Contractors who repair bridge decks, car parks and tunnels must remove weak concrete without cracking the sound concrete or nicking the reinforcement. Hand lances at this pressure are slow and dangerous. They need a tracked hydrodemolition robot, worked by radio from a safe distance, that carries a high-pressure water jet evenly over floors and walls. A separate pump set supplies the water through a hose. Sites often have no mains power.

The jet must also clear concrete behind the bars, so it has to strike at an angle from both sides. Flying concrete must be contained. A nozzle that catches on a bar must not break the pressure pipe. One emergency stop must halt both robot and water. The robot works outdoors in spray and grit, and travels on a plant trailer.

| Item | Target or limit |
|---|---|
| Yearly volume | 30 |
| Transport length, width, height | at most 3.2 × 1.6 × 1.9 m |
| Mass, fuelled | at most 2,000 kg |
| Water | 1,500 bar, 160 L/min |
| Jet reaction | 1,460 N |
| Pump hose end | M24 × 1.5 swivel nut, 59° cone nose |
| Strip cut without moving the tracks, jet square | at least 900 mm wide |
| Sideways correction with tracks standing | at least 250 mm |
| Jet angle | at least 35° each way |
| Depth followed, in several passes | 120 mm |
| Side walls | 0.5 to 1.6 m above the floor |
| Travel | at least 1.2 km/h; 20% ramp |
| Electrics | 24 V, IP54 |
| Factory cost, without pump set | at most EUR 70,000 |

# The design

**What the jet does to the machine**

At 1,500 bar water leaves at about 548 m/s. With 2.67 kg/s that gives the 1,460 N reaction, which turns with the head. On a side wall, 1.8 m up, it overturns with 1,460 × 1.8 = 2.6 kN m. An 1,800 kg machine on tracks 810 mm apart resists with 17.7 kN × 0.405 m = 7.2 kN m. The other hard cases are a carriage climbing an upright beam and a nozzle caught on a bar.

**Carrying the head from floor to wall**

| Choice | Taken | Rejected, and why |
|---|---|---|
| Power | 15 kW diesel, hydraulic drives | Electric with a cable: no mains on site |
| Height | Sleeve on a square mast, 400 mm stroke | 1 m boom: the same lift swings the head ±11.5°, which another axis must correct |
| Traverse guide | One square tube on its corner, four vee rollers | Two round shafts in closed bushes: these can't pass a support at mid-length, and they slide in grit |
| Lance height | Set by hand in a clamp | Powered axis: one more cylinder, valve and pair of hoses against the cost limit |

A cross slide on the lift moves the head 150 mm each way. A worm slewing drive rolls it 90° each way for side walls, and a cylinder tilts it up to 90° for walls ahead. The beam is 100 × 8 mm tube, 1,344 mm long. The jet at the end of the stroke bends it with 1,460 N × 317 mm beyond the outer cheek, only 8 MPa, so strength does not set its section.

**Does each axis have enough?**

Masses of the moving groups are estimates.

| Axis | Needs | Has |
|---|---|---|
| Tracks, 20% ramp at 2,000 kg | 5.8 kN with rolling drag | 2 × 1,150 N m / 0.147 m = 15.6 kN |
| Lift | 4.7 kN weight + 2.6 kN pad friction | 25 kN |
| Side shift | about 3 kN, to be tested | 4.5 kN |
| Roll | 0.92 kN m jet + about 0.8 weight | 2.7 kN m |
| Tilt, from level | about 0.5 kN m to lift the weight, 0.6 to hold against the jet | 43.6 kN × 36.8 mm = 1.6 kN m pushing, 1.2 pulling |
| Traverse, beam upright | 0.69 kN weight + 1.03 kN from a 45° jet | 2.57 kN |
| Lance angle | none from the jet, whose line crosses the axis | 7.54 kN × 95 mm = 716 N m upright, at least 450 at 45° |
| Oscillation | about 0.7 kN × 5 mm = 3.5 N m | 51 N m |

Crank and traverse take 15 and 6.4 L/min together, so a 35 L/min pump suffices. The worm holds the roll, and load-holding valves hold lift and tilt. The traverse has no brake: a closed-centre valve holds it, with burst valves in its ports. The side shift has no brake either: whether the jet on a side wall pushes it back as its motor leaks has to be worked out; if so, it needs a lock.

**A lance that survives the pressure and the snag**

The lance is 24 mm outside with an 8 mm bore. At the seal line, 10.3 mm inside and 22.16 mm at the thread root, the equivalent stress is √3 × 150 × 4.63/3.63 = 331 MPa. Annealed 304 would yield. 17-4PH aged to H1075 yields at 860 MPa, a margin of 2.6. The price is water at 53 m/s in a narrow bore.

If the nozzle catches along the beam, the lean cylinder's reliefs let it swing away at 761 N m / 0.487 m = 1.56 kN, below the traverse's 2.7 kN. Let down and with its extension, the lance sees 698 N m at the holder. Over 1,340 mm³ that is 521 MPa, so it springs back.

Across the beam, a crank with a 5 mm throw rocks the lance 4° each way. Near dead centre no relief valve limits a crank's force, so the link has a shear pin that lets go at about 0.5 kN on the nozzle.

Against a step across the cut that is not enough: the tracks pull with 15.6 kN, on walls ahead the lift with 25 or, with the beam upright, the side shift with 4.5; the freed link lets the nozzle lag 11 mm × 474 / 68 = 77 mm at most, but only (11 − 10) mm × 474 / 68 = 7 mm if the crank swings its 10 mm the wrong way, and the lance, let down and with its extension, yields at 860 MPa × 1,340 mm³ / 0.645 m = 1.8 kN on the nozzle. So while the water runs, the controller must let tracks, lift and side shift step at 20 mm/s at most, a limit not yet in the model. Raised by 100 mm in its clamp and without extension the lance bends least before it yields: 1,152 N m × (0.329 m)² / (3 × 3,150 N m²) = 13.2 mm at the nozzle. With the lag, there 1 mm × 374 / 68 = 5.5 mm, and less the 2.7 mm in which the pin shears, 16 mm or 0.8 s remain to halt. Before release a switch on the link must stop robot and water as soon as the pin shears. Its seat, and a lead that lasts on a part rocking five times a second, have to be worked out; whether all three then halt before the lance yields has to be tested.

**Reaching into the cut and keeping chips in**

With the lift down, the upright nozzle stands 38 mm off the floor. The clamp lets the lance down 66 mm, and a screwed extension adds 150 mm. Steel side plates and a folded roof carry rubber skirts. Two rubber lips close the slot, and the lance parts them.

**Making thirty a year**

Thirty machines do not pay for casting patterns, and the cost limit settles it: flat laser-cut plate, stock tube and turned parts, with bought drives. Plates that must line up are reamed after welding, or welded on mandrels.

| Pieces | Material | Process |
|---|---|---|
| Chassis, mast, cross slide, carriage | S235, S355 | laser, saw, press brake, weld |
| Housing | DC01, 2 mm | laser, bend, weld |
| Track rollers, idlers | C45 | turned |
| Vee rollers, main pins | 42CrMo4 | turned, heat-treated, ground |
| Racks; pinions | C45; 42CrMo4 | toothed or hobbed, induction-hardened |
| Mast pads, slide liners | acetal | cut, milled or sawn |
| Lance | 17-4PH | bent hollow bar, aged, seats ground |
| Skirts, lips | natural rubber | cut from sheet |

Bought are tracks, wheel motors, orbital motors, slewing drive, cylinders, engine, pump, valves, controls, nozzle and extension. All four orbital motors share one flange and shaft size.

**Hoses that follow a rolling head**

Twelve oil hoses leave the housing's front and rise to a spring mast on the lift. Six of them go on over a second one, on the head, to the carriage. Both masts bend with the bundle. Crank and traverse get DN10, the other head drives DN6. The front spring mast would foul the carriage on walls ahead, so it folds aside by hand. A switch limits tilt to 60° until it has.

**Assembly and service**

The chassis and deck come first, then running gear, power unit, mast and sleeve, cross slide, slewing drive, beam, bench-built carriage, shroud and lance. The housing follows and, once its leads are unplugged and the tailpipe is drawn, lifts off over the hoses. Screwed panels open on filters, fuses and the tank. Two blocks on the mast move to service holes and carry the sleeve while the lift pin is drawn.

**Check against the brief**

| Target | Verdict |
|---|---|
| Volume 30 | Met by processes without moulds or casting patterns |
| Size | Met: 2.90 × 1.39 × 1.72 m, head centred |
| Mass | 1,800 kg estimated; to be weighed |
| Water, reaction | Lance met by calculation for steady pressure; preload and fatigue from pump pulses at threads and seats to be worked out; proof test due |
| Hose end | Met: M24 × 1.5 with 60° seat |
| Strip 900 mm | Met: 1,044 mm between the stops, of which about 920 mm at full speed, since each pass slows over its last 60 mm |
| Sideways 250 mm | Met: 300 mm |
| Angle 35° | Met: 45°; at 35° the carriage turns 281 mm from the middle on the side the jet leans to |
| Depth 120 mm | Reach met at 25°: 150 mm, with extension; at 35° 85 mm at the same stand-off, so a longer extension if the jet doesn't clear the rest; removal to be tested |
| Side walls | Met: 0.36 to 1.80 m |
| Travel, ramp | Met: 1.5 km/h and pull; stability on the ramp to be tested |
| 24 V, IP54 | 24 V met; control case IP65, sealing of the whole to be tested |
| Radio, trailer | Receiver, antenna and four 2 t lashing rings fitted; range to be tested, lashing to be worked out |
| Cost | Not costed, parts list to be priced before release; served by plate work, shared motors and the hand-set lance |
| Snag, stop, chips | Snag met by calculation for traverse and crank; snag while tracks, lift or side shift step not met until the sheared link stops them as above, then to be tested; stop circuit and skirts to be tested |

Not acceptable: with the engine stopped, the carriage creeps down an upright beam onto its buffer, where its 0.69 kN can crush a hand. Before release the carriage must get a spring-applied brake that grips the beam, as a longer traverse motor would strike the roll motor at full tilt; its room, its mass and its hold on wet steel have to be checked. The model still lacks this brake and the switch on the link.

Still open: with the beam level, walls ahead are reached only from 1.35 to 1.75 m; with it upright, from 0.36 to 1.80 m, but only in a strip 300 mm wide on each side of the middle. The buyer has yet to say whether that will do. The louvred housing only sheds rain, so electrics outside the control case need covers or proof of IP54 in spray. In tunnels and closed car parks the diesel needs an exhaust filter and forced ventilation; the model has neither.

design.py (build123d, millimetres) builds the pieces and their assembly, and ends with product, the parts list, where each made piece names the folder of its shop programs. Its other words: bodies: what moves as one, the first standing still; joins: how the copies of a body hold; joints: a tree, each at 0 in the pose drawn; stops: copies that meet at the end of a range; loops: pins that close a linkage; couples: gears, screws, belts and cables; cables: drawn only; order: each copy with the way it comes from, and how far; show: about six seconds of the product at work; bends: pressed aside as the other moves; yearly: how many are made in a year; spec: the ratings, loads, sizes and flows of such a product; drives: what moves each axis; tools: tool points with their payload; unit: two parts of one bought reducer or screw. Part 1 of 6:

FILE: design.py
"""Tracked hydrodemolition robot. The front points to -x, the robot's left side to -y."""

from math import acos, atan2, cos, degrees, hypot, pi, radians, sin, sqrt, tan

from build123d import *


X, Y, Z = Vector(1, 0, 0), Vector(0, 1, 0), Vector(0, 0, 1)
SIDES = (-1, 1)  # left, right
PITCH = {3: 0.5, 4: 0.7, 5: 0.8, 6: 1, 8: 1.25, 10: 1.5, 12: 1.75, 16: 2, 20: 2.5}
CLEAR = {3: 3.4, 4: 4.5, 5: 5.5, 6: 6.6, 8: 9, 10: 11, 12: 13.5, 16: 17.5}
RUN = 0.05  # play of a pin in its bush
TIGHT = 0.02  # interference of a pressed bush or ring
SLIDING = 0.02  # play of a g6 journal in a bearing's inner ring
STACK_GAP, RING_FLOAT = 0.5, 0.2  # a journal ends short of the rings and spacer that its screw clamps; the second outer ring stays off its shoulder
HOSE_D, WIDE_HOSE_D = 12, 16  # oil hoses EN 857 1SC, DN6 and DN10
B3203, B6204, B6205, B6305, B6008 = (17, 40, 17.5), (20, 47, 14), (25, 52, 15), (25, 62, 17), (40, 68, 15)  # bore, outside, width; all sealed on both sides

# ---- Undercarriage
TRACK_Y, TRACK_W, TRACK_PITCH, CARCASS, LUG_H = 405, 230, 72, 20, 16
HORN_Y, HORN_W, HORN_H, CORE_H = 26, 14, 22, 9
ROLLER_R, ROLLER_W, ROLLER_GAP, ROLLER_SEAT = 80, 126, 74, 34
ROLLER_Z = LUG_H + CARCASS + ROLLER_R
ROLLER_XS = [-550 + 260 * k for k in range(5)]
TOP_X, TOP_Z, TOP_R = 10, 322, 72
IDLER_X, IDLER_Z, IDLER_R, IDLER_RIM, IDLER_SEAT = -776, 285, 98, 30, 10
SPROCKET_X, SPROCKET_Z, SPROCKET_R, SPROCKET_T, SPROCKET_TEETH = 700, 250, 137, 20, 13
COLLAR_D, COLLAR_L, AXLE_END = 32, 21, 33
SEAL_W, SEAL_GAP = 7, 1  # a shaft seal runs on each collar, with grease between it and the bearing
WHEEL_FLOAT = 0.5  # a wheel's second bearing is pressed by both rings onto the axle's shoulder, and its outer ring stays off the wheel's
IDLER_FACE = IDLER_SEAT + B6305[2] + SEAL_GAP + SEAL_W
FRAME_X, FRAME_W, FRAME_Z, FRAME_T = (-630, 540), 150, (100, 240), 5
FRAME_IN = TRACK_Y - FRAME_W / 2
SIDE_PLATE_T, MOTOR_PLATE_T = 12, 25  # top roller posts and motor plates
TOP_Y = TRACK_Y - FRAME_T
HUB_D, HUB_PCD, HUB_FLANGE, HUB_END = 140, 163, 181, 470  # travel drive
FORK_Y, FORK_T, FORK_L, FORK_H = IDLER_SEAT + B6305[2] + COLLAR_L, 12, 108, 40
GUIDE_X, GUIDE_A, SLIDER_A, SLIDER_END, TENSION_T, TENSION_L = (-596, -269), 50, 40, -330, 20, 200
GUIDE_T = 4.5
CROSS_A, CROSS_FRONT_X, CROSS_REAR_X, CAP_T = 80, -480, 477, 3
CROSS_Z = FRAME_Z[1] + CROSS_A / 2
GUSSET_L, GUSSET_T, GUSSET_OFF = 95, 8, 58
RING_XS, RING_Z = (-425, 380), 205
BEARER_Y, BEARER_W, BEARER_H, BEARER_X, BEARER_MITRE = 200, 80, 180, (-560, 960), 35
BEARER_Z = FRAME_Z[1] + CROSS_A + BEARER_H / 2
ENCODER_LEAD_D, CABLE_CLAMP_X, CABLE_CLAMP_UP = 8, 720, 16.5
ENCODER_ARM_T, ENCODER_SCREWS, TUBE_CAP_T, CAP_SCREWS = 6, [(-49, -8), (-49, 30)], 8, [(20, -24), (20, 0)]

# ---- Deck and housing
DECK_X, DECK_Y, DECK_Z, DECK_T, RIM_H, RIM_T = (-620, 1080), 510, 590, 10, 80, 6
JOIST_XS = (-495, -295, 330, 860)
HOUSING_X, HOUSING_Y, HOUSING_Z, HOUSING_R, SHEET = (-110, 1135), 492, 1418, 80, 2
ROOF_Y, REAR_WALL_X, HOUSING_LIP = 380, 1050, 17
HOUSING_TAIL = [(1060, DECK_Z), (1060, 610), (1068, 700), (1098, 1240), (HOUSING_X[1], 1285)]
HOUSING_SCREW_XS, HOUSING_SCREW_Y = [-75 + 275 * k for k in range(5)], 502.5
BAY_XS = (255, 772)  # door in front on the left, louvres in front on the right
DOOR_W, DOOR_H, DOOR_Z, DOOR_LAP, DOOR_GAP = 186, 318, 847, 10, 1.5
HINGE_U, HINGE_OUT, HINGE_DZ, LATCH_U = 192, 6, 112, 30
VENT_A, VENT_Z, SLAT_W, SLAT_ANGLE, SLAT_RAIL_U, SLAT_RAIL_D = 360, 990, 34, 45, 188, 32
SLAT_VS = [-184 + 32 * k for k in range(12)]
PORT_X, PORT_Z, EXHAUST_D, EXHAUST_R = 17, 1062, 38, 80
HOSE_PORT, HOSE_PORT_D = (283, 690), 130  # notch in the front wall, so that the housing lifts off over the hoses
DECK_PORT, DECK_PORT_D, MAST_PORT, MAST_PORT_D = (620, 0), 110, (-356, 0), 38
STOP_AT, KEY_AT, ANTENNA_AT, PANEL_HOLE = (360, 1280), (290, 1280), (430, 1280), 22.5  # rear wall
SCREW_BAR, BAR_PITCH = (20, 10, 280), 240  # behind the service panel and under the mast cap
SERVICE_AT, SERVICE_W, SERVICE_H, SERVICE_BAR_Y = (-100, 1230), 660, 280, 315  # way to the oil filler and filter
SERVICE_SCREWS = [(a * SERVICE_BAR_Y, b * BAR_PITCH / 2) for a in SIDES for b in SIDES]
ACCESS_PANEL, ACCESS_OPENING, ACCESS_BAR_U = (460, 310), (400, 290), 215  # one before the control case, two in the roof
ACCESS_ROOF = [(250, 60), (815, -20)]  # over the air filter and the strainer; a lifting beam hooks into both
ACCESS_SCREWS = [(a * ACCESS_BAR_U, b * BAR_PITCH / 2) for a in SIDES for b in SIDES]
INLET_SLOT, INLET_YS, INLET_ZS = (130, 10), (-405, -265, 265, 405), [650 + 20 * k for k in range(21)]  # cooling air enters at the rear, away from the jet
EXHAUST_PORT_D, EXHAUST_PACKING, EXHAUST_COLLAR_H, EXHAUST_CUFF = 48, 3, 5, 20

# ---- Power unit and controls
ENGINE_X, CRANK_Z, MOUNT_H, ENGINE_FOOT_T = (20, 470), 820, 40, 14
MOUNTS = [(x, s * 165) for x in (90, 410) for s in SIDES]
MUFFLER_X, MUFFLER_Y, EXHAUST_FLANGE_T, EXHAUST_SCREWS = (160, 440), -230, 8, [(0, s * 36) for s in SIDES]
DUCT_AT, DUCT_W, DUCT_H, DUCT_T, DUCT_SEAL = (BAY_XS[0], 1022), 300, 136, 1.5, 12  # takes the engine's hot air out through the right louvres
DUCT_FLANGE, DUCT_FLANGE_T, DUCT_SCREWS = (340, 160), 3, [(a * 160, b * 50) for a in SIDES for b in SIDES]
DUCT_Y = (105, HOUSING_Y - 2 * SHEET - SLAT_RAIL_D - DUCT_SEAL)
BELL_L, BELL_PCD, PUMP_L = 90, 230, 120
PUMP_SCREWS = [(a * 36, b * 48) for a in SIDES for b in SIDES]  # European group 2 flange
TANK_AT, TANK_L, TANK_W, TANK_H, TANK_T, TANK_BASE_T, TANK_LID_T = (885, -70), 270, 460, 468, 3, 8, 8
TANK_SCREWS = [(a * 100, b * (TANK_W / 2 + 34)) for a in SIDES for b in SIDES]
TANK_RIM, TANK_RIM_T, TANK_GASKET, TANK_BAFFLE, DRAIN_AT = 22, 8, 2, (-30, 300), (70, 0)  # baffle: y and height
TANK_LID_SCREWS = [(a * (TANK_L + TANK_RIM) / 2, b * (TANK_W + TANK_RIM) / 4) for a in (-1, 0, 1) for b in range(-2, 3) if a or abs(b) == 2]
TANK_TOP = DECK_Z + TANK_BASE_T + TANK_H + TANK_RIM_T + TANK_GASKET + TANK_LID_T
SUCTION_AT, RETURN_AT, BREATHER_AT, LEVEL_AT = (-70, 70), (0, -130), (60, 150), (70, 30)
STAND_W, STAND_LEG, STAND_T = 400, 45, 3
COOLER_Y, COOLER_TOP, COOLER_A, FAN_D = -400, 1180, 340, 290
COOLER_SCREWS = [(a * 150, b * 150) for a in SIDES for b in SIDES]
RACK_Y, RACK_TOP = 255, 1350  # upright for valve bank and control box
UPPER_WAY, LOWER_WAY = (0, 975, 354, 96), (100, 660, 150, 100)  # hose windows in it: x, z, width, height
VALVE_Z, VALVE_PITCH, VALVES = 830, 36, 9
VALVE_SCREWS = [(a * 170, b * 30) for a in SIDES for b in SIDES]
CASE_Z, CASE_W, CASE_H, CASE_D, CASE_BACK = 1175, 380, 280, 130, 5
CASE_SCREWS = [(a * 165, b * 118) for a in SIDES for b in SIDES]
LID_SCREWS = [(a * 182, b * 132) for a in SIDES for b in SIDES]
MODULES = {"PLC": (90, 60, 120, 80, 70), "Radio receiver": (-15, 60, 60, 80, 60), "Safety relay": (-75, 60, 36, 80, 80), "Fuse block": (-128, 60, 46, 80, 60)}  # x, z, width, height, depth
BOARD_AT, BOARD_W, BOARD_H, BOARD_T, BOARD_LIFT = (0, -62), 240, 90, 1.6, 10
BOARD_HOLES = [(x, b * 39) for x in (-114, -38, 38, 114) for b in SIDES]
BOARD_PLUGS = {"inputs": (0, 34), "valves": (0, -31), "supply": (95, -31)}
BATTERY, BATTERY_XS, BATTERY_Y, STRAP_T, STRAP_SCREW = (238, 129, 205), (35, 284), -370, 3, 92
CHOCK_XS = [BATTERY_XS[0] + k * (BATTERY_XS[1] - BATTERY_XS[0]) for k in (-0.5, 0.5, 1.5)]
FUEL_AT, FUEL_SIZE = (300, 402), (460, 160, 190)
FUEL_SCREWS = [(a * 245, b * 55) for a in SIDES for b in SIDES]

# ---- Mast and lift
MAST_X, MAST_A, MAST_T, MAST_R, MAST_TOP, MAST_CAP_T = -395, 350, 6, 10, 1700, 4
FOOT_A, FOOT_T, FOOT_PITCH, NUT_BAR = 440, 12, 198, (36, 20)
FOOT_BOLTS = [(a * FOOT_PITCH, b * FOOT_PITCH) for a in (-1, 0, 1) for b in (-1, 0, 1) if a or b]
MAST_Z = DECK_Z + FOOT_T
MAST_BAR_Y = MAST_A / 2 - MAST_T - SCREW_BAR[0] / 2
MAST_CAP_SCREWS = [(a * BAR_PITCH / 2, b * MAST_BAR_Y) for a in SIDES for b in SIDES]
WINDOW_U, WINDOW_ZS, WINDOW_H, BRACE = 120, (757, 1135), 245, 82
HATCH_U, HATCH_Z, HATCH_W, HATCH_H = 68, 1560, 136, 104
HATCH_SCREWS = [(a * 52, b * 36) for a in SIDES for b in SIDES]
BLOCK_LOW, BLOCK_HIGH, BLOCK_A, BLOCK_T, BLOCK_PITCH = (-58, 727), (-75, 1594), 36, 8, 18  # u, z of the two stowed lift stops
BLOCK_WAY = (BLOCK_A + 8, 13)  # width and depth of the way that pads and cover leave for the upper one
BLOCK_SERVICE = (148, 764)  # u, z: here the lift stops carry the sleeve 20 above the cylinder's lower end
LIFT_RANGE, LIFT_X, LIFT_PIN_Z, LIFT_PIN_D, LIFT_BORE, LIFT_ROD = (-260, 140), MAST_X - 105, 1395, 40, 50, 32
LIFT_SCREWS = [(a * 40, b * 40) for a in SIDES for b in SIDES]
PAD_T, PAD_H, PAD_ZS, PAD_SCREW, PAD_PLAY, PAD_SHIM = 20, 90, (1065, 1465), 140, 0.5, 2
SLEEVE_Z, SLEEVE_T = (1010, 1520), 10
SLEEVE_IN = MAST_A / 2 + PAD_PLAY + PAD_T + PAD_SHIM
SLEEVE_OUT = SLEEVE_IN + SLEEVE_T
COVER_L, COVER_W, COVER_Z, COVER_T, COVER_IN, COVER_RISE = 540, 640, (1000, 1534), 1.5, 40, 48
COVER_BAR, COVER_BAR_ZS, COVER_HOLES = 20, (1036, 1498), [(-190, 1366), (-171, 1338)]
COVER_BAR_U = SLEEVE_OUT + COVER_BAR / 2

# ---- Cross slide
ROLL_Z, BOX_H, BOX_Y, BOX_T, BOX_END_T, BOX_FRONT = 1142, 280, 403, 10, 10, -860
BOX_NOTCH_Z, BOX_NOTCH = 1086, (30, 32)  # in each end: depth and height; the rack is greased through it
POST_A, POST_Y, POST_H, POST_RISE = 70, 75, 200, 20
BOX_BACK = MAST_X - SLEEVE_OUT - POST_A
BOX_IN = BOX_Y - BOX_END_T
RAIL_A, STRIP_D, STRIP_H, STRIP_SCREW_Z, STRIP_SCREW_YS = 25, 35, 45, 122, (-370, -205, 205, 370)
SLIDE_T, SLIDE_H, SLIDE_BACK, SLIDE_PLAY, SHIFT = 15, 210, -872, 0.3, 150
SLIDE_FRONT, SLIDE_HOLE_Y = SLIDE_BACK - SLIDE_T, 385
LINER_WALL, LINER_FLOOR, LINER_HEAD, LINER_SCREW_YS = 2.5, 5, 13, (-300, 300)
GROOVE_W, STRIP_GROOVE = SLIDE_T + 2 * (SLIDE_PLAY + LINER_WALL), STRIP_H - (BOX_H - SLIDE_H) / 2 + SLIDE_PLAY + LINER_FLOOR
GROOVE_X = SLIDE_BACK - SLIDE_T / 2 - BOX_FRONT
MODULE, PINION_TEETH, PINION_OFF, BACKLASH, RACK_A, ROOT_R = 3, 20, 21, 0.3, 25, 0.6
SHIFT_PINION, TRAVERSE_PINION, PINION_HUB_D = (35, 30), (14, 24), 45  # hub length and face width
PINION_R = MODULE * PINION_TEETH / 2
RACK_BAR, RACK_SHIM, RACK_SCREW_YS = 20, 1, (-210, -90, 90, 210)
SHIFT_MOTOR_X = SLIDE_BACK + RACK_BAR + RACK_SHIM + RACK_A - MODULE + PINION_R
SHIFT_RACK_Y, SEAT_T = BOX_IN - SHIFT - 10, 15
SEAT_DRAIN_W, SEAT_DRAIN_R, SEAT_DRAIN_ANGLE = 15, 62, -35  # a slot in the motor seat drains the box and the shaft seal, past the motor's flange
SHIFT_RACK_Z = ROLL_Z - BOX_H / 2 - SEAT_T + PINION_OFF + SHIFT_PINION[0] + SHIFT_PINION[1] / 2
# Orbital motors: SAE A two-bolt flange, 25 keyed shaft, G1/2 ports
MOTOR_PILOT, MOTOR_BOLTS, MOTOR_FLANGE_T, MOTOR_D, MOTOR_L, SHAFT_D, SHAFT_L, KEY_W, KEY_TOP = 82.55, 106.4, 13, 88, 120, 25, 58, 8, 15.5
MOTOR_PORTS = [(s * 18, 50, -44) for s in SIDES]
MOTOR_EARS = [(s * MOTOR_BOLTS / 2, 0) for s in SIDES]
GEROTOR_Z, MOTOR_HEAD = -68, 5  # where the gear set's housing begins; height of the bolt heads on its end
ADAPTER_H, BURST_L, ELBOW_TIP, HOSE_THREAD = 18, 20, (48, 0, 44), 18  # ISO 8434-1 size 12L

# ---- Roll and tilt
SLEW_PLATE_T, SLEW_T, SLEW_D, SLEW_RING, SLEW_PCD, ROLL_PCD, SLEW_RATIO = 10, 111, 310, (190, 290), 140, 250, 61
SLEW_BACK = SLIDE_FRONT - 2 * SLEW_PLATE_T
WORM_X, WORM_OFF, WORM_ANGLE, WORM_ENDS = -50, 175, 45, (-160, 150)  # at full tilt the traverse motor passes 10 before the roll motor
ROLL_W, ROLL_H, ROLL_T, ROLL_RANGE = 450, 290, 12, (-90, 90)
ROLL_MAGNET_ANGLE, ROLL_SWITCH_X, ROLL_SWITCH_R, ROLL_SWITCH_LEAD = 135, -73, 160, 8  # angles from the top toward the right; a switch sees the magnet 8 degrees early
ROLL_SWITCH_ANGLES = [ROLL_MAGNET_ANGLE + end + s * ROLL_SWITCH_LEAD for s, end in zip(SIDES, ROLL_RANGE)]
ROLL_FRONT = SLEW_BACK - SLEW_T - ROLL_T
TILT_X, TILT_Z, TILT_PIN_D, TILT_BOSS_D, TILT_BUSH_D, TILT_RANGE = -1085, 1203, 35, 70, 42, (0, 90)
ROD_PIN, ROD_PIN_D, TRUNNION = (-23, -70), 30, (13, -243)  # x, z from the tilt pin
TRUNNION_D, TRUNNION_IN, TRUNNION_HEAD, TRUNNION_PCD = 25, 15, 56, 41
LUG_Y, CHEEK_T, CHEEK_YS, PIN_CAP_T = 55, 15, (74, 190), 6
CHEEK_OUT = CHEEK_YS[1] + CHEEK_T
# The pins sit in turned sleeves. Two mandrels hold sleeves and cheeks in line while the cheeks are welded to the beam; then a gauge sets the fork's width and the sleeves are welded
PIN_SLEEVE_D, ROD_SLEEVE_D, SLEEVE_FLOAT, SLEEVE_PLAY, SLEEVE_PROUD, SLEEVE_BEVEL, FORK_IN = 50, 42, 0.4, 0.2, 1, 4, 72.5
PIN_END = CHEEK_OUT + SLEEVE_PROUD
TILT_BORE, TILT_ROD = 63, 32
PIVOT_D, PIVOT_L, PIVOT_BUSH_D = 20, 16, 25  # shoulder screws of the lance holder
SHELF_L, SHELF_W, SHELF_H, SHELF_T, SPRING_U = 85, 76, 66, 4, 50
FOLD_DROP, FOLD_R, FOLD = 30, 24, 90  # for walls the front spring swings down to the right about a screw, out of the carriage's way
DOUBLER = (140, 120)
SHELVES = [(ROLL_FRONT, 115, 1316), (MAST_X - COVER_L / 2, 278, 1520)]
FOLD_AT = (SHELVES[0][1], SHELVES[0][2] - FOLD_DROP - ROLL_Z)  # y, z from the roll axis
FOLD_SCREWS = [FOLD_AT, (FOLD_AT[0], FOLD_AT[1] - FOLD_R)]
MAST_SWITCH_AT, MAST_SWITCH, MAST_SWITCH_PITCH = (190, 131), (20, 36, 22), 20  # sees the folded spring
SPRING_D, SPRING_WIRE, SPRING_PITCH, SPRING_PLUG = 50, 7, 14, 24
SPRING_BENDS, SPRING_SWINGS = [(185, 92, 70), (125, 88, 10)], (2, -20)  # radius, angle and straight end as the hoses bend them

# ---- Beam and carriage; u, y, z from the beam's axis
BEAM_X, BEAM_Z, BEAM_A, BEAM_T, BEAM_R, BEAM_Y = -1268, 1088, 100, 8, 12, 672
BEAM_TIP = BEAM_A / sqrt(2)
PLUG_T, PLUG_SCREWS = 20, [(-29, 0), (0, 29), (29, 0)]
BEAM_RACK_U, BEAM_RACK_Z, BEAM_RACK_Y = -52, 23, 640  # its back, underside and half length
SADDLE_YS, SADDLE_T, SADDLE_SCREW_U = [-600 + 240 * k for k in range(6)], 20, -62
BEAM_RACK_HOLE, RACK_WASHER = 8.5, (6.4, 12, 1.6)  # at each saddle the rack is set 1.25 either way to the pinion
STOP_YS, STOP_T, STOP_U, STOP_H, CLAMP_W = (-400, 460), 8, (-110, 98), 82, 24
STOP_PARK, STOP_MAGNET_U = BEAM_Y - CLAMP_W / 2, -99
CARRIAGE_Y, CARRIAGE_W, CARRIAGE_U, CARRIAGE_T, CARRIAGE_TOP, NOTCH_W = 5 * pi * MODULE, 240, -82, 15, 120, 108
CARRIAGE_FRONT = CARRIAGE_U - CARRIAGE_T
VEE_Y, VEE_Z, VEE_R, VEE_W, VEE_SEAT, VEE_SLOT, STUD_TAIL = 78, 92, 48, 68, 19, 4, 22
VEES = [(a * VEE_Y, b * VEE_Z) for b in (1, -1) for a in SIDES]
TRAVERSE_U = BEAM_RACK_U - RACK_A + MODULE - PINION_R
TRAVERSE_Z = BEAM_RACK_Z + RACK_A / 2 + TRAVERSE_PINION[1] / 2 + PINION_OFF  # face of the motor
BRACKET_L, BRACKET_T, WEB_T, WEB_H, MOTOR_TURN = 136, 12, 8, 120, 45
WEB_Y, GUARD_T, GUARD_SCREW_ZS = (NOTCH_W + WEB_T) / 2, 3, (-30, -110)
# The absolute encoder hangs under the pinion, behind the guard
READER_Z, READER_SEAT, READER_POCKET = -2, (44, 6), (32, -52)  # underside of its seat; the seat's length and thickness; half width and floor of the pocket in the carriage plate
READER_D, READER_L, READER_NOSE, READER_FLANGE_T, READER_SCREWS = 36, 40, (24, 7), 4, [(0, s * 24) for s in SIDES]
READER_GLAND = (-30, 0, -30)
BUFFER_Z, BUFFER_L, SWITCH_Y, SWITCH_Z, SWITCH_PITCH = -22, 14, 91, -52, 22
TRAVERSE = STOP_PARK - STOP_T / 2 - CARRIAGE_W / 2 - BUFFER_L
RIB_Y, RIB_T, RIB_L, RIB_Z = 92, 8, 145, (-250, -148)
TIE_SCREW_ZS = [sum(RIB_Z) / 2 + 30 * k for k in (-1, 0, 1)]
TIE_SCREWS = [(s * RIB_Y, z) for s in SIDES for z in TIE_SCREW_ZS]
WHIP_EYE_AT, WATER_HOSE_D, WATER_CLAMP_AT = (60, -150), 30, (-340, 470)  # anchors for the pump set's hose, on carriage and deck

# ---- Lance swivel and oscillator
SWIVEL_Z, SWIVEL_D, SWIVEL_L, SWIVEL_PCD, SWIVEL_HEAD = -303, 94, 174, 81, 60
LEAN_RANGE, LEVER_R, LEVER_U, LEVER_T, LEAN_TOP, LEAN_BORE, LEAN_ROD, LEAN_PIN_L = (-45, 45), 95, -132, 20, 325, 40, 20, 25
LEAN_STROKE = 150  # 8 more at each end than the range takes, so that a snagged lance gives way at full lean too
YOKE_U, YOKE_T, YOKE_Y, YOKE_Z = -155, 12, 43, (-55, 50)
LANCE_U, LANCE_DZ = -220, -13  # trunnions, from the beam's axis and the swivel's
HOLDER_X, HOLDER_Z, EAR_T, EAR_TOP, LINK_Z, LINK_T, LINK_CAP_T = (-30, 20), (-45, 35), 20, 92, 72, 15, 5
# Two screws pinch the slit holder onto the plain tube: 40 kN at a friction of 0.1 hold 8 kN against the jet's 1.46.
# A clamp collar below it sets the height and is a second hold; the lance's bend, which can't enter the bore, ends its way down
HOLDER_BORE, HOLDER_SLIT, PINCH_X, PINCH_ZS, PINCH_SINK, PINCH_THREAD_Y = 24.03, 6, -19.5, (22, -32), (14, 9), 12
LANCE_COLLAR_D, LANCE_COLLAR_H = 45, 15
CRANK_AT, THROW, THROW_ANGLE = (-107, 38), 5, 18  # x, z from the trunnions; at mid stroke the throw stands square to the link
CRANK_CASE_D, CRANK_CASE_L, CRANK_CASE_PCD, CRANK_FLANGE_T, DISC_T, DISC_PCD = 112, 42, 97, 10, 8, 52
CRANK_FACE = YOKE_Y + CHEEK_T + CRANK_CASE_L + CRANK_FLANGE_T
LINK_Y, CRANK_SCREW_Z = CRANK_FACE + DISC_T + 7, -35
# A light coiled spring pin joins the link's two halves. Running puts about 0.7 kN on it; it shears at 3.3 to 4 kN, which is 0.5 to 0.6 kN on the nozzle, wherever the crank stands.
# The tongue's head then runs free in its window for the crank's whole stroke, and keeps the jet inside the shroud
SHEAR_PIN, SHEAR_PIN_U, LINK_EYE_R, LINK_JAW_U, LINK_SLIP = (3, 30), 44.5, 28, (40, 51), 2 * THROW + 1  # u from the link stud
SHEAR_PIN_FREE, SHEAR_PIN_WALL = 3.15, 0.4
TONGUE_W, TONGUE_HEAD, TONGUE_PLAY = 12, (10, 18), 0.25
LANCE_D, LANCE_BORE, LANCE_DOWN, LANCE_UP, LANCE_R, LANCE_BEND, LANCE_TAIL, LANCE_THREAD = 24, 8, 450, 100, 72, 38, 80, 26
LANCE_SKEW = 20  # the inlet points forward and to the right
# With the lift down the upright nozzle stands 38 off the floor. Let down by LANCE_DROP, it stands 26 off along the jet at 25 degrees of lean; with the extension as well,
# 39 off at 45 degrees, and at 25 it follows a cut to 150 deep. With the collar shifted, the lance also goes up by 100
LANCE_DROP, EXTENSION_L, EXTENSION_AT, EXTENSION_UP = LANCE_UP + 1 - HOLDER_Z[1], 150, (770, 445), 28  # the extension is kept on the deck, behind the right doors
# Both ends are M24 x 1.5 with the seat of a 9/16 inch cone-and-thread high-pressure joint: the mate's nose seals metal on metal with its tip, just outside the bore
CONE_D, CONE_ANGLE, CONE_TIP_D, CONE_NOSE_ANGLE, CONE_GAP = 12.7, 60, 10.3, 59, 1.5
CONE_L, CONE_TIP_Z = ((CONE_D - d) / 2 / tan(radians(CONE_ANGLE / 2)) for d in (LANCE_BORE, CONE_TIP_D))
WEEP_D = 2  # lets a leak out before it loads the thread

# ---- Shroud
SHROUD_X, PLATE_T, ROOF_T, SKIRT_T, LIP_T, BATTEN_W, BATTEN_T = BEAM_X + LANCE_U, 6, 3, 8, 4, 28, 4
SHOULDER, SLOPE, ROOF_DROP, RIDGE, SLOT_U = (155, 597), 19, 135, (100, 618), 58
LIP_U = 0.5  # the lips meet, and the lance parts them
SKIRT_TOP, HEM_Z, BATTEN_Z = 503, 270, 488
APRON_Z = HEM_Z + 40  # the side plates reach down behind the rubber, so that a stray jet meets steel
JET_Y, LINK_TURN_Y = BEAM_Y - 30, BEAM_Y - 175  # the controller keeps the jet within the first, at the height of the hem, and the carriage within the second while the link leans outward
SIDE_SCREW_US, ROOF_SCREW_YS, LIP_SCREW_U = (-145, 0, 145), [-588 + 168 * k for k in range(8)], 76
NUT_STRIP = (20, 5, 1240)


# ---------------------------------------------------------------- Sketches and features

def pm(a):
    return -a, a


def around(pcd, count, start=0):
    return [(pcd / 2 * cos(radians(start + 360 * k / count)), pcd / 2 * sin(radians(start + 360 * k / count))) for k in range(count)]


def toward(at, way, x=None):
    """A place whose z points along way."""
    return (Plane(origin=at, z_dir=way) if x is None else Plane(origin=at, x_dir=x, z_dir=way)).location


def outline(points):
    """A face through (u, v) or (u, v, corner radius)."""
    corners = []
    for before, (u, v, *r), after in zip(points[-1:] + points[:-1], points, points[1:] + points[:1]):
        p = Vector(u, v)
        if not r or not r[0]:
            corners.append([p])
            continue
        a, b = (Vector(*before[:2]) - p).normalized(), (Vector(*after[:2]) - p).normalized()
        half = acos(a.dot(b)) / 2
        corners.append([p + a * (r[0] / tan(half)), p + (a + b).normalized() * (r[0] / sin(half) - r[0]), p + b * (r[0] / tan(half))])
    edges = []
    for this, following in zip(corners, corners[1:] + corners[:1]):
        if len(this) == 3:
            edges.append(Edge.make_three_point_arc(*this))
        if (this[-1] - following[0]).length > 1e-6:
            edges.append(Edge.make_line(this[-1], following[0]))
    face = Face(Wire(edges))
    return face if face.normal_at().Z > 0 else -face


def belt(circles):
    """The arcs and tangents round circles (u, v, r), given anticlockwise: (centre, r, from, to) for each circle."""
    normals = [atan2(b[1] - a[1], b[0] - a[0]) - acos((a[2] - b[2]) / hypot(b[0] - a[0], b[1] - a[1])) for a, b in zip(circles, circles[1:] + circles[:1])]
    return [(Vector(u, v), r, first, first + (last - first) % (2 * pi)) for (u, v, r), first, last in zip(circles, normals[-1:] + normals, normals)]


def polar(r, angle):
    return Vector(r * cos(angle), r * sin(angle))


def hull(circles):
    """The face inside a belt round the circles."""
    arcs = [[centre + polar(r, a) for a in (first, (first + last) / 2, last)] for centre, r, first, last in belt(circles)]
    return Face(Wire([e for a, b in zip(arcs, arcs[1:] + arcs[:1]) for e in (Edge.make_three_point_arc(*a), Edge.make_line(a[2], b[0]))]))


def folded(points, t):
    """Section of a bent sheet: one face runs through the points (u, v, inner radius), the metal lies to its left."""
    ways = [(Vector(*b[:2]) - Vector(*a[:2])).normalized() for a, b in zip(points, points[1:])]
    near, far = [], []
    for (u, v, *r), a, b in zip(points, ways[:1] + ways, ways + ways[-1:]):
        shift, left = Z.cross(a + b) * (t / (1 + a.dot(b))), a.cross(b).Z > 0
        near.append((u, v, r[0] + t * left if r else 0))
        far.append((u + shift.X, v + shift.Y, r[0] + t * (not left) if r else 0))
    return outline(near + far[::-1])


def box_section(w, h, wall, r):
    with BuildSketch() as section:
        RectangleRounded(w, h, r)
        RectangleRounded(w - 2 * wall, h - 2 * wall, r - wall, mode=Mode.SUBTRACT)
    return section.sketch


def cut_holes(points, d):
    """In a sketch: round holes."""
    with Locations(*points):
        Circle(d / 2, mode=Mode.SUBTRACT)


def cut_window(at, w, h, r):
    with Locations(at):
        RectangleRounded(w, h, r, mode=Mode.SUBTRACT)


def turn(profile):
    """Revolves the half section (r, z) about z."""
    revolve(Plane.XZ * outline(profile), Axis.Z)


def block(x, y, z, mode=Mode.ADD):
    with Locations((min(x), min(y), min(z))):
        Box(abs(x[1] - x[0]), abs(y[1] - y[0]), abs(z[1] - z[0]), align=Align.MIN, mode=mode)


def rods(points, way, d, length, mode=Mode.ADD):
    with Locations(*[toward(p, way) for p in points]):
        Cylinder(d / 2, length, align=(Align.CENTER, Align.CENTER, Align.MIN), mode=mode)


def hexes(points, way, flats, length, mode=Mode.ADD):
    add([Solid.extrude(toward(p, way) * outline(around(flats / cos(pi / 6), 6)), Vector(way).normalized() * length) for p in points], mode=mode)


def drill(points, way, d, depth):
    rods(points, way, d, depth, Mode.SUBTRACT)


def tap(points, way, d, depth):
    """Blind threads, with the core hole and the drill's point below them."""
    core, deep = (d - PITCH[d]) / 2, depth + 2 * PITCH[d]
    tool = Solid.revolve(Plane.XZ * outline([(0, 0), (d / 2, 0), (d / 2, depth), (core, depth), (core, deep), (0, deep + core * 0.6)]), 360, Axis.Z)
    add([toward(p, way) * tool for p in points], mode=Mode.SUBTRACT)


def on_xy(points, z=0):
    return [(u, v, z) for u, v in points]


def on_xz(points, y=0):
    return [(u, y, v) for u, v in points]


def on_yz(points, x=0):
    return [(x, u, v) for u, v in points]


def moved(points, du, dv):
    return [(u + du, v + dv) for u, v in points]


# ---------------------------------------------------------------- Standard parts

def make_socket_screw(d, length):
    head, key = {4: (7, 3), 5: (8.5, 4), 6: (10, 5), 8: (13, 6), 10: (16, 8), 12: (18, 10)}[d]
    with BuildPart() as screw:
        turn([(0, -length), (d / 2 - 0.6, -length), (d / 2, 0.6 - length), (d / 2, 0), (head / 2, 0), (head / 2, 0.9 * d), (head / 2 - 0.1 * d, d), (0, d)])
        hexes([(0, 0, d)], -Z, key, 0.55 * d, Mode.SUBTRACT)
    return screw.part


def make_button_screw(d, length):
    head, high, key = {3: (5.7, 1.65, 2), 4: (7.6, 2.2, 2.5), 5: (9.5, 2.75, 3), 6: (10.5, 3.3, 4), 8: (14, 4.4, 5)}[d]
    with BuildPart() as screw:
        turn([(0, -length), (d / 2, -length), (d / 2, 0), (head / 2, 0), (head / 2, 0.2 * high), (0.36 * head, 0.72 * high), (0.23 * head, high), (0, high)])
        hexes([(0, 0, high)], -Z, key, 0.6 * high, Mode.SUBTRACT)
    return screw.part


def make_sunk_screw(d, length):
    with BuildPart() as screw:
        turn([(0, -length), (d / 2, -length), (d / 2, -0.62 * d), (1.12 * d, 0), (0, 0)])
        hexes([(0, 0, 0)], -Z, {5: 3, 6: 4, 8: 5, 10: 6}[d], 0.4 * d, Mode.SUBTRACT)
    return screw.part


def make_set_screw(d, length):
    with BuildPart() as screw:
        turn([(0, -length), (d / 2 - 0.6, -length), (d / 2, 0.6 - length), (d / 2, 0), (0, 0)])
        hexes([(0, 0, 0)], -Z, d / 2, d / 2, Mode.SUBTRACT)
    return screw.part


def make_hex_bolt(d, length):
    flats, high = {10: (16, 6.4), 16: (24, 10), 20: (30, 12.5)}[d]
    with BuildPart() as bolt:
        hexes([(0, 0, 0)], Z, flats, high)
        rods([(0, 0, 0)], -Z, d, length)
    return bolt.part


def make_nut(d, high):
    with BuildPart() as nut:
        hexes([(0, 0, 0)], Z, {16: 24, 20: 30, 22: 27}[d], high)
        Hole(d / 2)
    return nut.part


def make_lock_nut(d):
    flats, high, crown = {6: (10, 5.2, 7), 16: (24, 14.8, 19.6)}[d]
    with BuildPart() as nut:
        hexes([(0, 0, 0)], Z, flats, high)
        turn([(0, high), (0.47 * flats, high), (0.4 * flats, crown), (0, crown)])
        drill([(0, 0, 0)], Z, d, crown)
    return nut.part


def make_flange_nut():
    with BuildPart() as nut:
        turn([(0, 0), (17.25, 0), (17.25, 2.4), (11.5, 4.5), (11.5, 19), (0, 19)])
        hexes([(0, 0, 0)], Z, 24, 15)
        drill([(0, 0, 0)], Z, 16, 19)
    return nut.part


def make_magnet():
    with BuildPart() as magnet:
        rods([(0, 0, 0)], Z, 20, 3)
    return magnet.part


def make_encoder_magnet():
    """Magnetised across its diameter, in a brass carrier whose stud centres it on a hub or shaft."""
    with BuildPart() as magnet:
        hexes([(0, 0, 0)], Z, 17, 4)
        rods([(0, 0, 0)], -Z, 8, 10)
    return magnet.part


def make_eye_bolt():
    """M10, DIN 580; its ring stands in the x-z plane."""
    with BuildPart() as eye:
        turn([(0, -17), (5, -17), (5, 0), (12.5, 0), (12.5, 5), (9, 9), (0, 9)])
        with Locations(Pos(0, 0, 22) * Rot(90, 0, 0)):
            Torus(17.5, 5)
    return eye.part


def make_drain_plug():
    with BuildPart() as plug:
        turn([(0, -10), (6, -10), (6, 0), (9.5, 0), (9.5, 3), (0, 3)])
        hexes([(0, 0, 3)], Z, 13, 6)
    return plug.part


def make_grease_nipple():
    with BuildPart() as nipple:
        turn([(0, -5), (3, -5), (3, 3), (2.2, 4.5), (3.25, 7), (2.2, 10), (0, 10)])
        hexes([(0, 0, 0)], Z, 7, 3)
    return nipple.part


def make_ring(inside, outside, high):
    """A plain washer or spacer."""
    with BuildPart() as ring:
        turn([(inside / 2, 0), (outside / 2, 0), (outside / 2, high), (inside / 2, high)])
    return ring.part


def make_bearing(size):
    """Inner and outer ring."""
    bore, outside, width = size
    split = bore + 0.32 * (outside - bore)
    return make_ring(bore, split, width), make_ring(split + 0.6, outside, width)


def make_double_row_bearing(size):
    inner, outer = make_bearing(size)
    split, rows = inner.bounding_box().size.X, [size[2] * k - 2 for k in (0.3, 0.7)]
    return inner + [Pos(0, 0, z) * make_ring(size[0], split + 6, 4) for z in rows], outer - [Pos(0, 0, z - RUN / 2) * make_ring(split, split + 6 + RUN, 4 + RUN) for z in rows]


def make_shoulder_screw(length):
    """The shoulder stands on z = 0."""
    thread, long, head, high, key = 16, 22, 30, 14, 10
    with BuildPart() as screw:
        r = (PIVOT_D - RUN) / 2
        turn([(0, -long), (thread / 2, -long), (thread / 2, 0), (r, 0), (r, length), (head / 2, length), (head / 2, length + high - 1), (head / 2 - 1, length + high), (0, length + high)])
        hexes([(0, 0, length + high)], -Z, key, high / 2, Mode.SUBTRACT)
    return screw.part


def make_motor_case():
    """Orbital oil motor; its flange face is z = 0 and the ports look to +y."""
    with BuildPart() as case:
        extrude(hull([(MOTOR_BOLTS / 2, 0, 12.5), (0, 0.01, 46), (-MOTOR_BOLTS / 2, 0, 12.5), (0, -0.01, 46)]), -MOTOR_FLANGE_T)
        r, end = MOTOR_D / 2, MOTOR_HEAD - MOTOR_L
        turn([(0, 18), (20, 18), (20, 6), (MOTOR_PILOT / 2, 6), (MOTOR_PILOT / 2, 0), (39, 0), (39, -62), (r, GEROTOR_Z), (r, -98), (r - 1, -99), (r, -100), (r, end + 3), (r - 3, end), (0, end)])
        block(pm(34), (0, MOTOR_PORTS[0][1]), (-66, -22))
        hexes(on_xy(around(64, 7, 90) + [(0, 0)], end), -Z, 12, MOTOR_HEAD)
        drill(on_xy(MOTOR_EARS), -Z, CLEAR[12], MOTOR_FLANGE_T)
        drill([(0, 0, 18)], -Z, SHAFT_D + 0.1, 18)
        drill([(0, 0, 0)], -Z, 35.1, 52)
        drill(MOTOR_PORTS, -Y, 20.955, 16)
    return case.part


def make_traverse_motor():
    """A plain orbital motor whose gear set lies in a square housing with four bolts."""
    with BuildPart() as case:
        end = MOTOR_HEAD - MOTOR_L
        add(make_motor_case())
        block(pm(MOTOR_D), pm(MOTOR_D), (-MOTOR_L, GEROTOR_Z), Mode.SUBTRACT)
        with BuildSketch(Plane.XY.offset(end)):
            RectangleRounded(MOTOR_D, MOTOR_D, 14)
        extrude(amount=GEROTOR_Z - end)
        chamfer(case.edges().group_by(Axis.Z)[0], 3)
        hexes(on_xy(around(84, 4, 45), end), -Z, 14, MOTOR_HEAD)
    return case.part


def make_motor_shaft():
    with BuildPart() as shaft:
        r = (SHAFT_D - RUN) / 2
        turn([(0, -51.9), (17.5, -51.9), (17.5, -0.1), (r, -0.1), (r, SHAFT_L - 1), (r - 1, SHAFT_L), (0, SHAFT_L)])
        block((0, KEY_TOP), pm((KEY_W - RUN) / 2), (SHAFT_L - 32, SHAFT_L - 3))
        drill([(0, 0, SHAFT_L)], -Z, 8, 18)
    return shaft.part


def make_port_adapter(longer=0):
    """G1/2 stud below z = 0, M18 x 1.5 cone nipple above. A longer one holds a hose-burst valve."""
    with BuildPart() as adapter:
        rods([(0, 0, 0)], -Z, 20.955, 13)
        hexes([(0, 0, 0)], Z, 24, 8 + longer)
        rods([(0, 0, 0)], Z, HOSE_THREAD, ADAPTER_H + longer)
    return adapter.part


def make_hose_elbow(hose):
    """Its swivel nut goes on the adapter, so it is aimed before it is tightened; the hose leaves along +x."""
    tip, _, high = ELBOW_TIP
    with BuildPart() as elbow:
        with BuildLine(Plane.XZ):
            FilletPolyline((0, ADAPTER_H + 2), (0, high), (24, high), radius=16)
        with BuildSketch(Plane.XY.offset(ADAPTER_H + 2)):
            Circle(6)
        sweep()
        hexes([(0, 0, ADAPTER_H - 9)], Z, 22, 14)
        drill([(0, 0, ADAPTER_H)], -Z, HOSE_THREAD, 9)
        rods([ELBOW_TIP], -X, hose + 6, tip - 22)
    return elbow.part


def make_barrel(bore, rod, wall, span, gland):
    """A cylinder's tube along z, closed below: the room inside runs over span."""
    with BuildPart() as barrel:
        r = bore / 2 + wall
        turn([(0, span[0] - 14), (r, span[0] - 14), (r, span[1] + gland - 2), (r - 2, span[1] + gland), (rod / 2 + RUN, span[1] + gland), (rod / 2 + RUN, span[1]),
              (bore / 2, span[1]), (bore / 2, span[0]), (0, span[0])])
    return barrel.part


def make_piston_rod(bore, rod, piston, eye_z, eye):
    """piston: from, to along z; eye: bore, outside and width, with its axis along y."""
    with BuildPart() as ram:
        turn([(0, piston[0]), (bore / 2 - RUN, piston[0]), (bore / 2 - RUN, piston[1]), (rod / 2, piston[1]), (rod / 2, eye_z - eye[0] / 2), (0, eye_z - eye[0] / 2)])
        rods([(0, -eye[2] / 2, eye_z)], Y, eye[1], eye[2])
        drill([(0, -eye[2] / 2, eye_z)], Y, eye[0], eye[2])
    return ram.part


# ---------------------------------------------------------------- Undercarriage

TRACK_WHEELS = [(SPROCKET_X, SPROCKET_Z, SPROCKET_R), (TOP_X, TOP_Z, TOP_R), (IDLER_X, IDLER_Z, IDLER_R), (ROLLER_XS[0], ROLLER_Z, ROLLER_R), (ROLLER_XS[-1], ROLLER_Z, ROLLER_R)]


def track_links():
    """A plane on the middle of the carcass at every half pitch, from the sprocket's rearmost tooth: x runs along the track, z points outward."""
    runs = []
    arcs = belt([(u, v, r + CARCASS / 2) for u, v, r in TRACK_WHEELS])
    for (centre, r, first, last), (next_centre, next_r, *_) in zip(arcs, arcs[1:] + arcs[:1]):
        start, end = centre + polar(r, last), next_centre + polar(next_r, last)
        runs.append((r * (last - first), lambda f, c=centre, r=r, a=first, b=last: (c + polar(r, a + (b - a) * f), a + (b - a) * f)))
        runs.append(((end - start).length, lambda f, p=start, q=end, a=last: (p + (q - p) * f, a)))
    total = sum(length for length, _ in runs)
    halves, planes = 2 * round(total / TRACK_PITCH), []
    for k in range(halves):
        s = (-arcs[0][2] % (2 * pi) * arcs[0][1] + total * k / halves) % total
        for length, spot in runs:
            if s <= length:
                p, a = spot(s / length)
                planes.append(Plane(origin=(p.X, 0, p.Y), x_dir=(-sin(a), 0, cos(a)), z_dir=(cos(a), 0, sin(a))))
                break
            s -= length
    return planes

def make_track():
    """Rubber track with chevron lugs, and a steel core with two guide horns and a drive hole at every pitch."""
    links, half, skin = track_links(), TRACK_W / 2, CARCASS / 2
    lug = [(-20, 21), (10, 21), (34, half - 30), (34, half), (-8, half), (-8, half - 28)]
    crown = [(-13, 24), (4, 24), (26, half - 30), (26, half - 5), (2, half - 5), (2, half - 29)]
    lugs = [Solid.make_loft([Wire.make_polygon([(u, s * v, z) for u, v in shape]) for shape, z in ((lug, skin - 6), (crown, skin + LUG_H))], True) for s in SIDES]
    horn = Solid.extrude(Plane.XZ.offset(-HORN_W / 2) * outline([(-15, 3 - skin), (-7, -skin - HORN_H), (7, -skin - HORN_H), (15, 3 - skin)]), -Y * HORN_W)
    core = Solid.extrude(Plane.XZ.offset(-HORN_Y) * outline([(-12, 2 - skin), (-6, -skin - CORE_H), (6, -skin - CORE_H), (12, 2 - skin)]), -2 * HORN_Y * Y)
    bridge = core.fuse(*[Pos(0, s * HORN_Y) * horn for s in SIDES])
    with BuildPart() as track:
        with BuildSketch(Plane.XZ):
            add(hull([(u, v, r + CARCASS) for u, v, r in TRACK_WHEELS]))
            add(hull(TRACK_WHEELS), mode=Mode.SUBTRACT)
        extrude(amount=half + 0.5, both=True)
        add([p.location * lugs[k % 2] for k, p in enumerate(links)] + [p.location * bridge for p in links[1::2]], clean=False)
        add([p.location * Pos(-18, -14, -skin - 4) * Solid.make_box(36, 28, CARCASS + 8) for p in links[::2]], mode=Mode.SUBTRACT, clean=False)
        add([Pos(x - 60, -TRACK_W, -10) * Solid.make_box(120, 2 * TRACK_W, 10) for x in (ROLLER_XS[0], ROLLER_XS[-1])], mode=Mode.SUBTRACT, clean=False)  # lugs that the floor flattens
    return track.part


def make_track_frame():
    """Channel over the rollers; their axles enter its open slots from below."""
    with BuildPart() as frame:
        low, high, half = *FRAME_Z, FRAME_W / 2
        extrude(Plane.YZ.offset(FRAME_X[0]) * folded([(half, low), (half, high, 8), (-half, high, 8), (-half, low)], FRAME_T), FRAME_X[1] - FRAME_X[0], X)
        with BuildSketch(Plane.XZ):
            with Locations(*[(x, ROLLER_Z - 20) for x in ROLLER_XS]):
                SlotCenterToCenter(40, 16.2, rotation=90)
        extrude(amount=half, both=True, mode=Mode.SUBTRACT)
    return frame.part


def wheel_bore(size, seat, face):
    """Half section of the bore for two bearings at +-seat, and for their seals. The deeper seat looks to -z."""
    r, shoulder, deeper = (size[1] - TIGHT) / 2, size[1] / 2 - 8, WHEEL_FLOAT - seat
    return [(r + 0.5, face), (r, face - 0.5), (r, seat), (shoulder, seat), (shoulder, deeper), (r, deeper), (r, 0.5 - face), (r + 0.5, -face)]


def make_shaft_seal(size):
    with BuildPart() as seal:
        r, lip = size[1] / 2, COLLAR_D / 2
        turn([(lip, 2), (lip + 2, 0), (r, 0), (r, SEAL_W), (lip + 1, SEAL_W), (lip, SEAL_W - 1), (lip + 1, SEAL_W - 2.5)])
    return seal.part


def twin_wheel(r, gap, dish):
    """Half section of a roller with a tread on each side of the guide horns."""
    w, hub = ROLLER_W / 2, r - HORN_H - 6
    side = [(hub, gap / 2), (r, gap / 2), (r, w - 2), (r - 2, w), (r - 12, w), (r - 12, w - dish)]
    return [(u, -v) for u, v in side[::-1]] + side + wheel_bore(B6205, ROLLER_SEAT, w - dish)


def make_lower_roller():
    with BuildPart() as roller:
        turn(twin_wheel(ROLLER_R, ROLLER_GAP, 6))
    return roller.part


def make_top_roller():
    with BuildPart() as roller:
        turn(twin_wheel(TOP_R, ROLLER_GAP + 2 * FRAME_T, 3))
        with BuildSketch(Plane.XY.offset(ROLLER_W / 2)) as pockets:  # leave three spokes
            Circle(TOP_R - 14)
            Circle(34, mode=Mode.SUBTRACT)
            with PolarLocations(TOP_R / 2, 3):
                Rectangle(TOP_R, 10, mode=Mode.SUBTRACT)
            fillet(pockets.vertices(), 6.5)
        extrude(amount=-11, mode=Mode.SUBTRACT)
    return roller.part


def make_idler():
    with BuildPart() as idler:
        face, rim = IDLER_FACE, IDLER_RIM / 2
        side = [(IDLER_R - CORE_H, rim - 2), (IDLER_R - CORE_H - 2, rim), (48, rim), (40, face)]
        turn([(u, -v) for u, v in side[::-1]] + side + wheel_bore(B6305, IDLER_SEAT, face))
        drill(on_xy(around(132, 6), -rim), Z, 22, IDLER_RIM)
    return idler.part


def make_axle(size, seat):
    """Shoulders for two bearings at +-seat, and M16 ends."""
    with BuildPart() as axle:
        step, end, r = seat + size[2] + COLLAR_L - 0.5, seat + size[2] + COLLAR_L + AXLE_END, size[0] / 2
        side = [(16, seat), (r, seat), (r, step - 1), (r - 1, step), (8, step), (8, end - 1.5), (6.5, end), (0, end)]
        turn([(u, -v) for u, v in side[::-1]] + side)
    return axle.part


def make_roller_axle():
    return make_axle(B6205, ROLLER_SEAT)


def make_idler_axle():
    return make_axle(B6305, IDLER_SEAT)


def make_axle_collar():
    with BuildPart() as collar:
        turn([(12.55, 0), (COLLAR_D / 2, 0), (COLLAR_D / 2, COLLAR_L - 1), (COLLAR_D / 2 - 0.5, COLLAR_L), (12.55, COLLAR_L)])
    return collar.part


def make_roller_post():
    """Carries the top roller; the origin is on its axle."""
    with BuildPart() as post:
        with BuildSketch(Plane.XZ):
            foot = FRAME_Z[1] - 80 - TOP_Z
            add(outline([(-55, foot, 5), (55, foot, 5), (28, 30, 20), (-28, 30, 20)]))
            cut_holes([(0, 0)], 16.2)
        extrude(amount=SIDE_PLATE_T / 2, both=True)
    return post.part


def make_motor_plate():
    """Laps the track frame and butts on the rear cross tube; the origin is on the sprocket's axis."""
    with BuildPart() as plate:
        with BuildSketch(Plane.XZ):
            tube, deck, r = CROSS_REAR_X + CROSS_A / 2 - SPROCKET_X, FRAME_Z[1] - SPROCKET_Z, 100
            add(outline([(-300, -r, 5), (r, -r, r - 1), (r, r, r - 1), (-60, r, 60), (tube, deck + CROSS_A - 8), (tube, deck - 1), (-300, deck - 1, 5)]))
            cut_holes([(0, 0)], HUB_D + 0.4)
            cut_holes(around(HUB_PCD, 6), CLEAR[10])
        extrude(amount=MOTOR_PLATE_T / 2, both=True)
    return plate.part


DRIVE_FLANGE, DRIVE_SEAT, DRIVE_BACK = 32, TRACK_Y - SPROCKET_T / 2 - FRAME_IN, 125  # from the motor plate
DRIVE_PORTS = [(s * 22, 0, -DRIVE_BACK - 12) for s in SIDES]


def make_travel_motor():
    """Fixed part of the wheel motor; z points outward from the motor plate."""
    with BuildPart() as motor:
        turn([(0, -DRIVE_BACK), (52, -DRIVE_BACK), (58, 6 - DRIVE_BACK), (58, -20), (HUB_D / 2, -14), (HUB_D / 2, 0), (HUB_FLANGE / 2, 0), (HUB_FLANGE / 2, DRIVE_FLANGE - 10),
              (HUB_D / 2, DRIVE_FLANGE), (50, DRIVE_FLANGE), (50, 115), (0, 115)])
        hexes(DRIVE_PORTS, Z, 22, 12)
        drill(on_xy(around(HUB_PCD, 6)), Z, 10, 20)
    return motor.part


def make_travel_hub():
    with BuildPart() as hub:
        end = HUB_END - FRAME_IN
        turn([(50.1, DRIVE_FLANGE + 0.2), (HUB_D / 2, DRIVE_FLANGE + 0.2), (HUB_D / 2, DRIVE_SEAT - 22), (HUB_FLANGE / 2, DRIVE_SEAT - 22), (HUB_FLANGE / 2, DRIVE_SEAT),
              (HUB_D / 2, DRIVE_SEAT), (HUB_D / 2, end - 8), (HUB_D / 2 - 6, end - 6), (HUB_D / 2 - 8, end), (0, end), (0, 115.2), (50.1, 115.2)])
        drill(on_xy(around(HUB_PCD, 6), DRIVE_SEAT), -Z, 10, 20)
        hexes(on_xy(around(96, 3, 90), end), -Z, 8, 5, Mode.SUBTRACT)
        drill([(0, 0, end)], -Z, 8, 14)
    return hub.part


def make_sprocket():
    with BuildPart() as sprocket:
        with BuildSketch():
            Circle(SPROCKET_R - CORE_H - 0.2)
            with PolarLocations(SPROCKET_R, SPROCKET_TEETH):
                add(outline([(-CORE_H - 5, -21), (CORE_H, -8, 4), (CORE_H, 8, 4), (-CORE_H - 5, 21)]))
            cut_holes([(0, 0)], HUB_D + 0.4)
            cut_holes(around(HUB_PCD, 6), CLEAR[10])
        extrude(amount=SPROCKET_T)
    return sprocket.part


def make_fork_arm():
    """The origin is on the idler's axle, which the track presses into the slot."""
    with BuildPart() as arm:
        with BuildSketch(Plane.XZ):
            add(outline([(-24, -FORK_H / 2, 8), (FORK_L, -FORK_H / 2), (FORK_L, FORK_H / 2), (-24, FORK_H / 2, 8)]))
            with Locations((-20, 0)):
                SlotCenterToCenter(40, 16.2, mode=Mode.SUBTRACT)
        extrude(amount=FORK_T / 2, both=True)
    return arm.part


def make_fork_bridge():
    with BuildPart() as bridge:
        with BuildSketch(Plane.YZ):
            Rectangle(2 * (FORK_Y + FORK_T), GUIDE_A)
        extrude(amount=FORK_T)
    return bridge.part


def make_fork_slider():
    with BuildPart() as slider:
        with BuildSketch(Plane.YZ):
            RectangleRounded(SLIDER_A, SLIDER_A, 3)
        extrude(amount=SLIDER_END - IDLER_X - FORK_L - FORK_T)
    return slider.part


def make_fork_guide():
    with BuildPart() as guide:
        extrude(Plane.YZ * box_section(GUIDE_A, GUIDE_A, GUIDE_T, 7), GUIDE_X[1] - GUIDE_X[0])
    return guide.part


def make_guide_packer():
    with BuildPart() as packer:
        with BuildSketch(Plane.YZ):
            Rectangle(30, IDLER_Z - GUIDE_A / 2 - FRAME_Z[1], align=(Align.CENTER, Align.MIN))
        extrude(amount=GUIDE_X[1] - GUIDE_X[0] - 20)
    return packer.part


def make_tension_plate():
    with BuildPart() as plate:
        with BuildSketch(Plane.YZ):
            RectangleRounded(GUIDE_A + 8, GUIDE_A + 8, 6)
            cut_holes([(0, 0)], 20)
        extrude(amount=TENSION_T)
    return plate.part


def make_cross_tube(half, wall=6):
    with BuildPart() as tube:
        extrude(Plane.XZ * box_section(CROSS_A, CROSS_A, wall, wall + 4), half, both=True)
    return tube.part


def make_front_cross_tube():
    return make_cross_tube(TRACK_Y - GUIDE_A / 2)


def make_rear_cross_tube():
    return make_cross_tube(TRACK_Y + FRAME_W / 2 - TUBE_CAP_T)


def make_tube_cap():
    with BuildPart() as cap:
        with BuildSketch(Plane.XZ):
            RectangleRounded(CROSS_A - 4, CROSS_A - 4, 8)
            cut_holes(CAP_SCREWS, 8)  # they also vent the tube
        extrude(amount=TUBE_CAP_T / 2, both=True)
    return cap.part


def make_gusset():
    with BuildPart() as gusset:
        extrude(Plane.XZ * outline([(-GUSSET_L, 0), (0, 0), (0, CROSS_A - 8), (-10, CROSS_A - 8), (-GUSSET_L, 8)]), GUSSET_T / 2, both=True)
    return gusset.part


def make_lashing_ring():
    """Weld-on saddle on z = 0 with its ring hanging toward -y."""
    with BuildPart() as ring:
        with Locations((0, -62, 9)):
            Torus(41, 7)
        block(pm(13), (-6, 16), (0, 10))
        rods([(-8, -17, 12)], X, 24, 16)
        block(pm(8), (-17, 0), (0, 12))
    return ring.part


BEARER_CUT = BEARER_H * tan(radians(BEARER_MITRE))
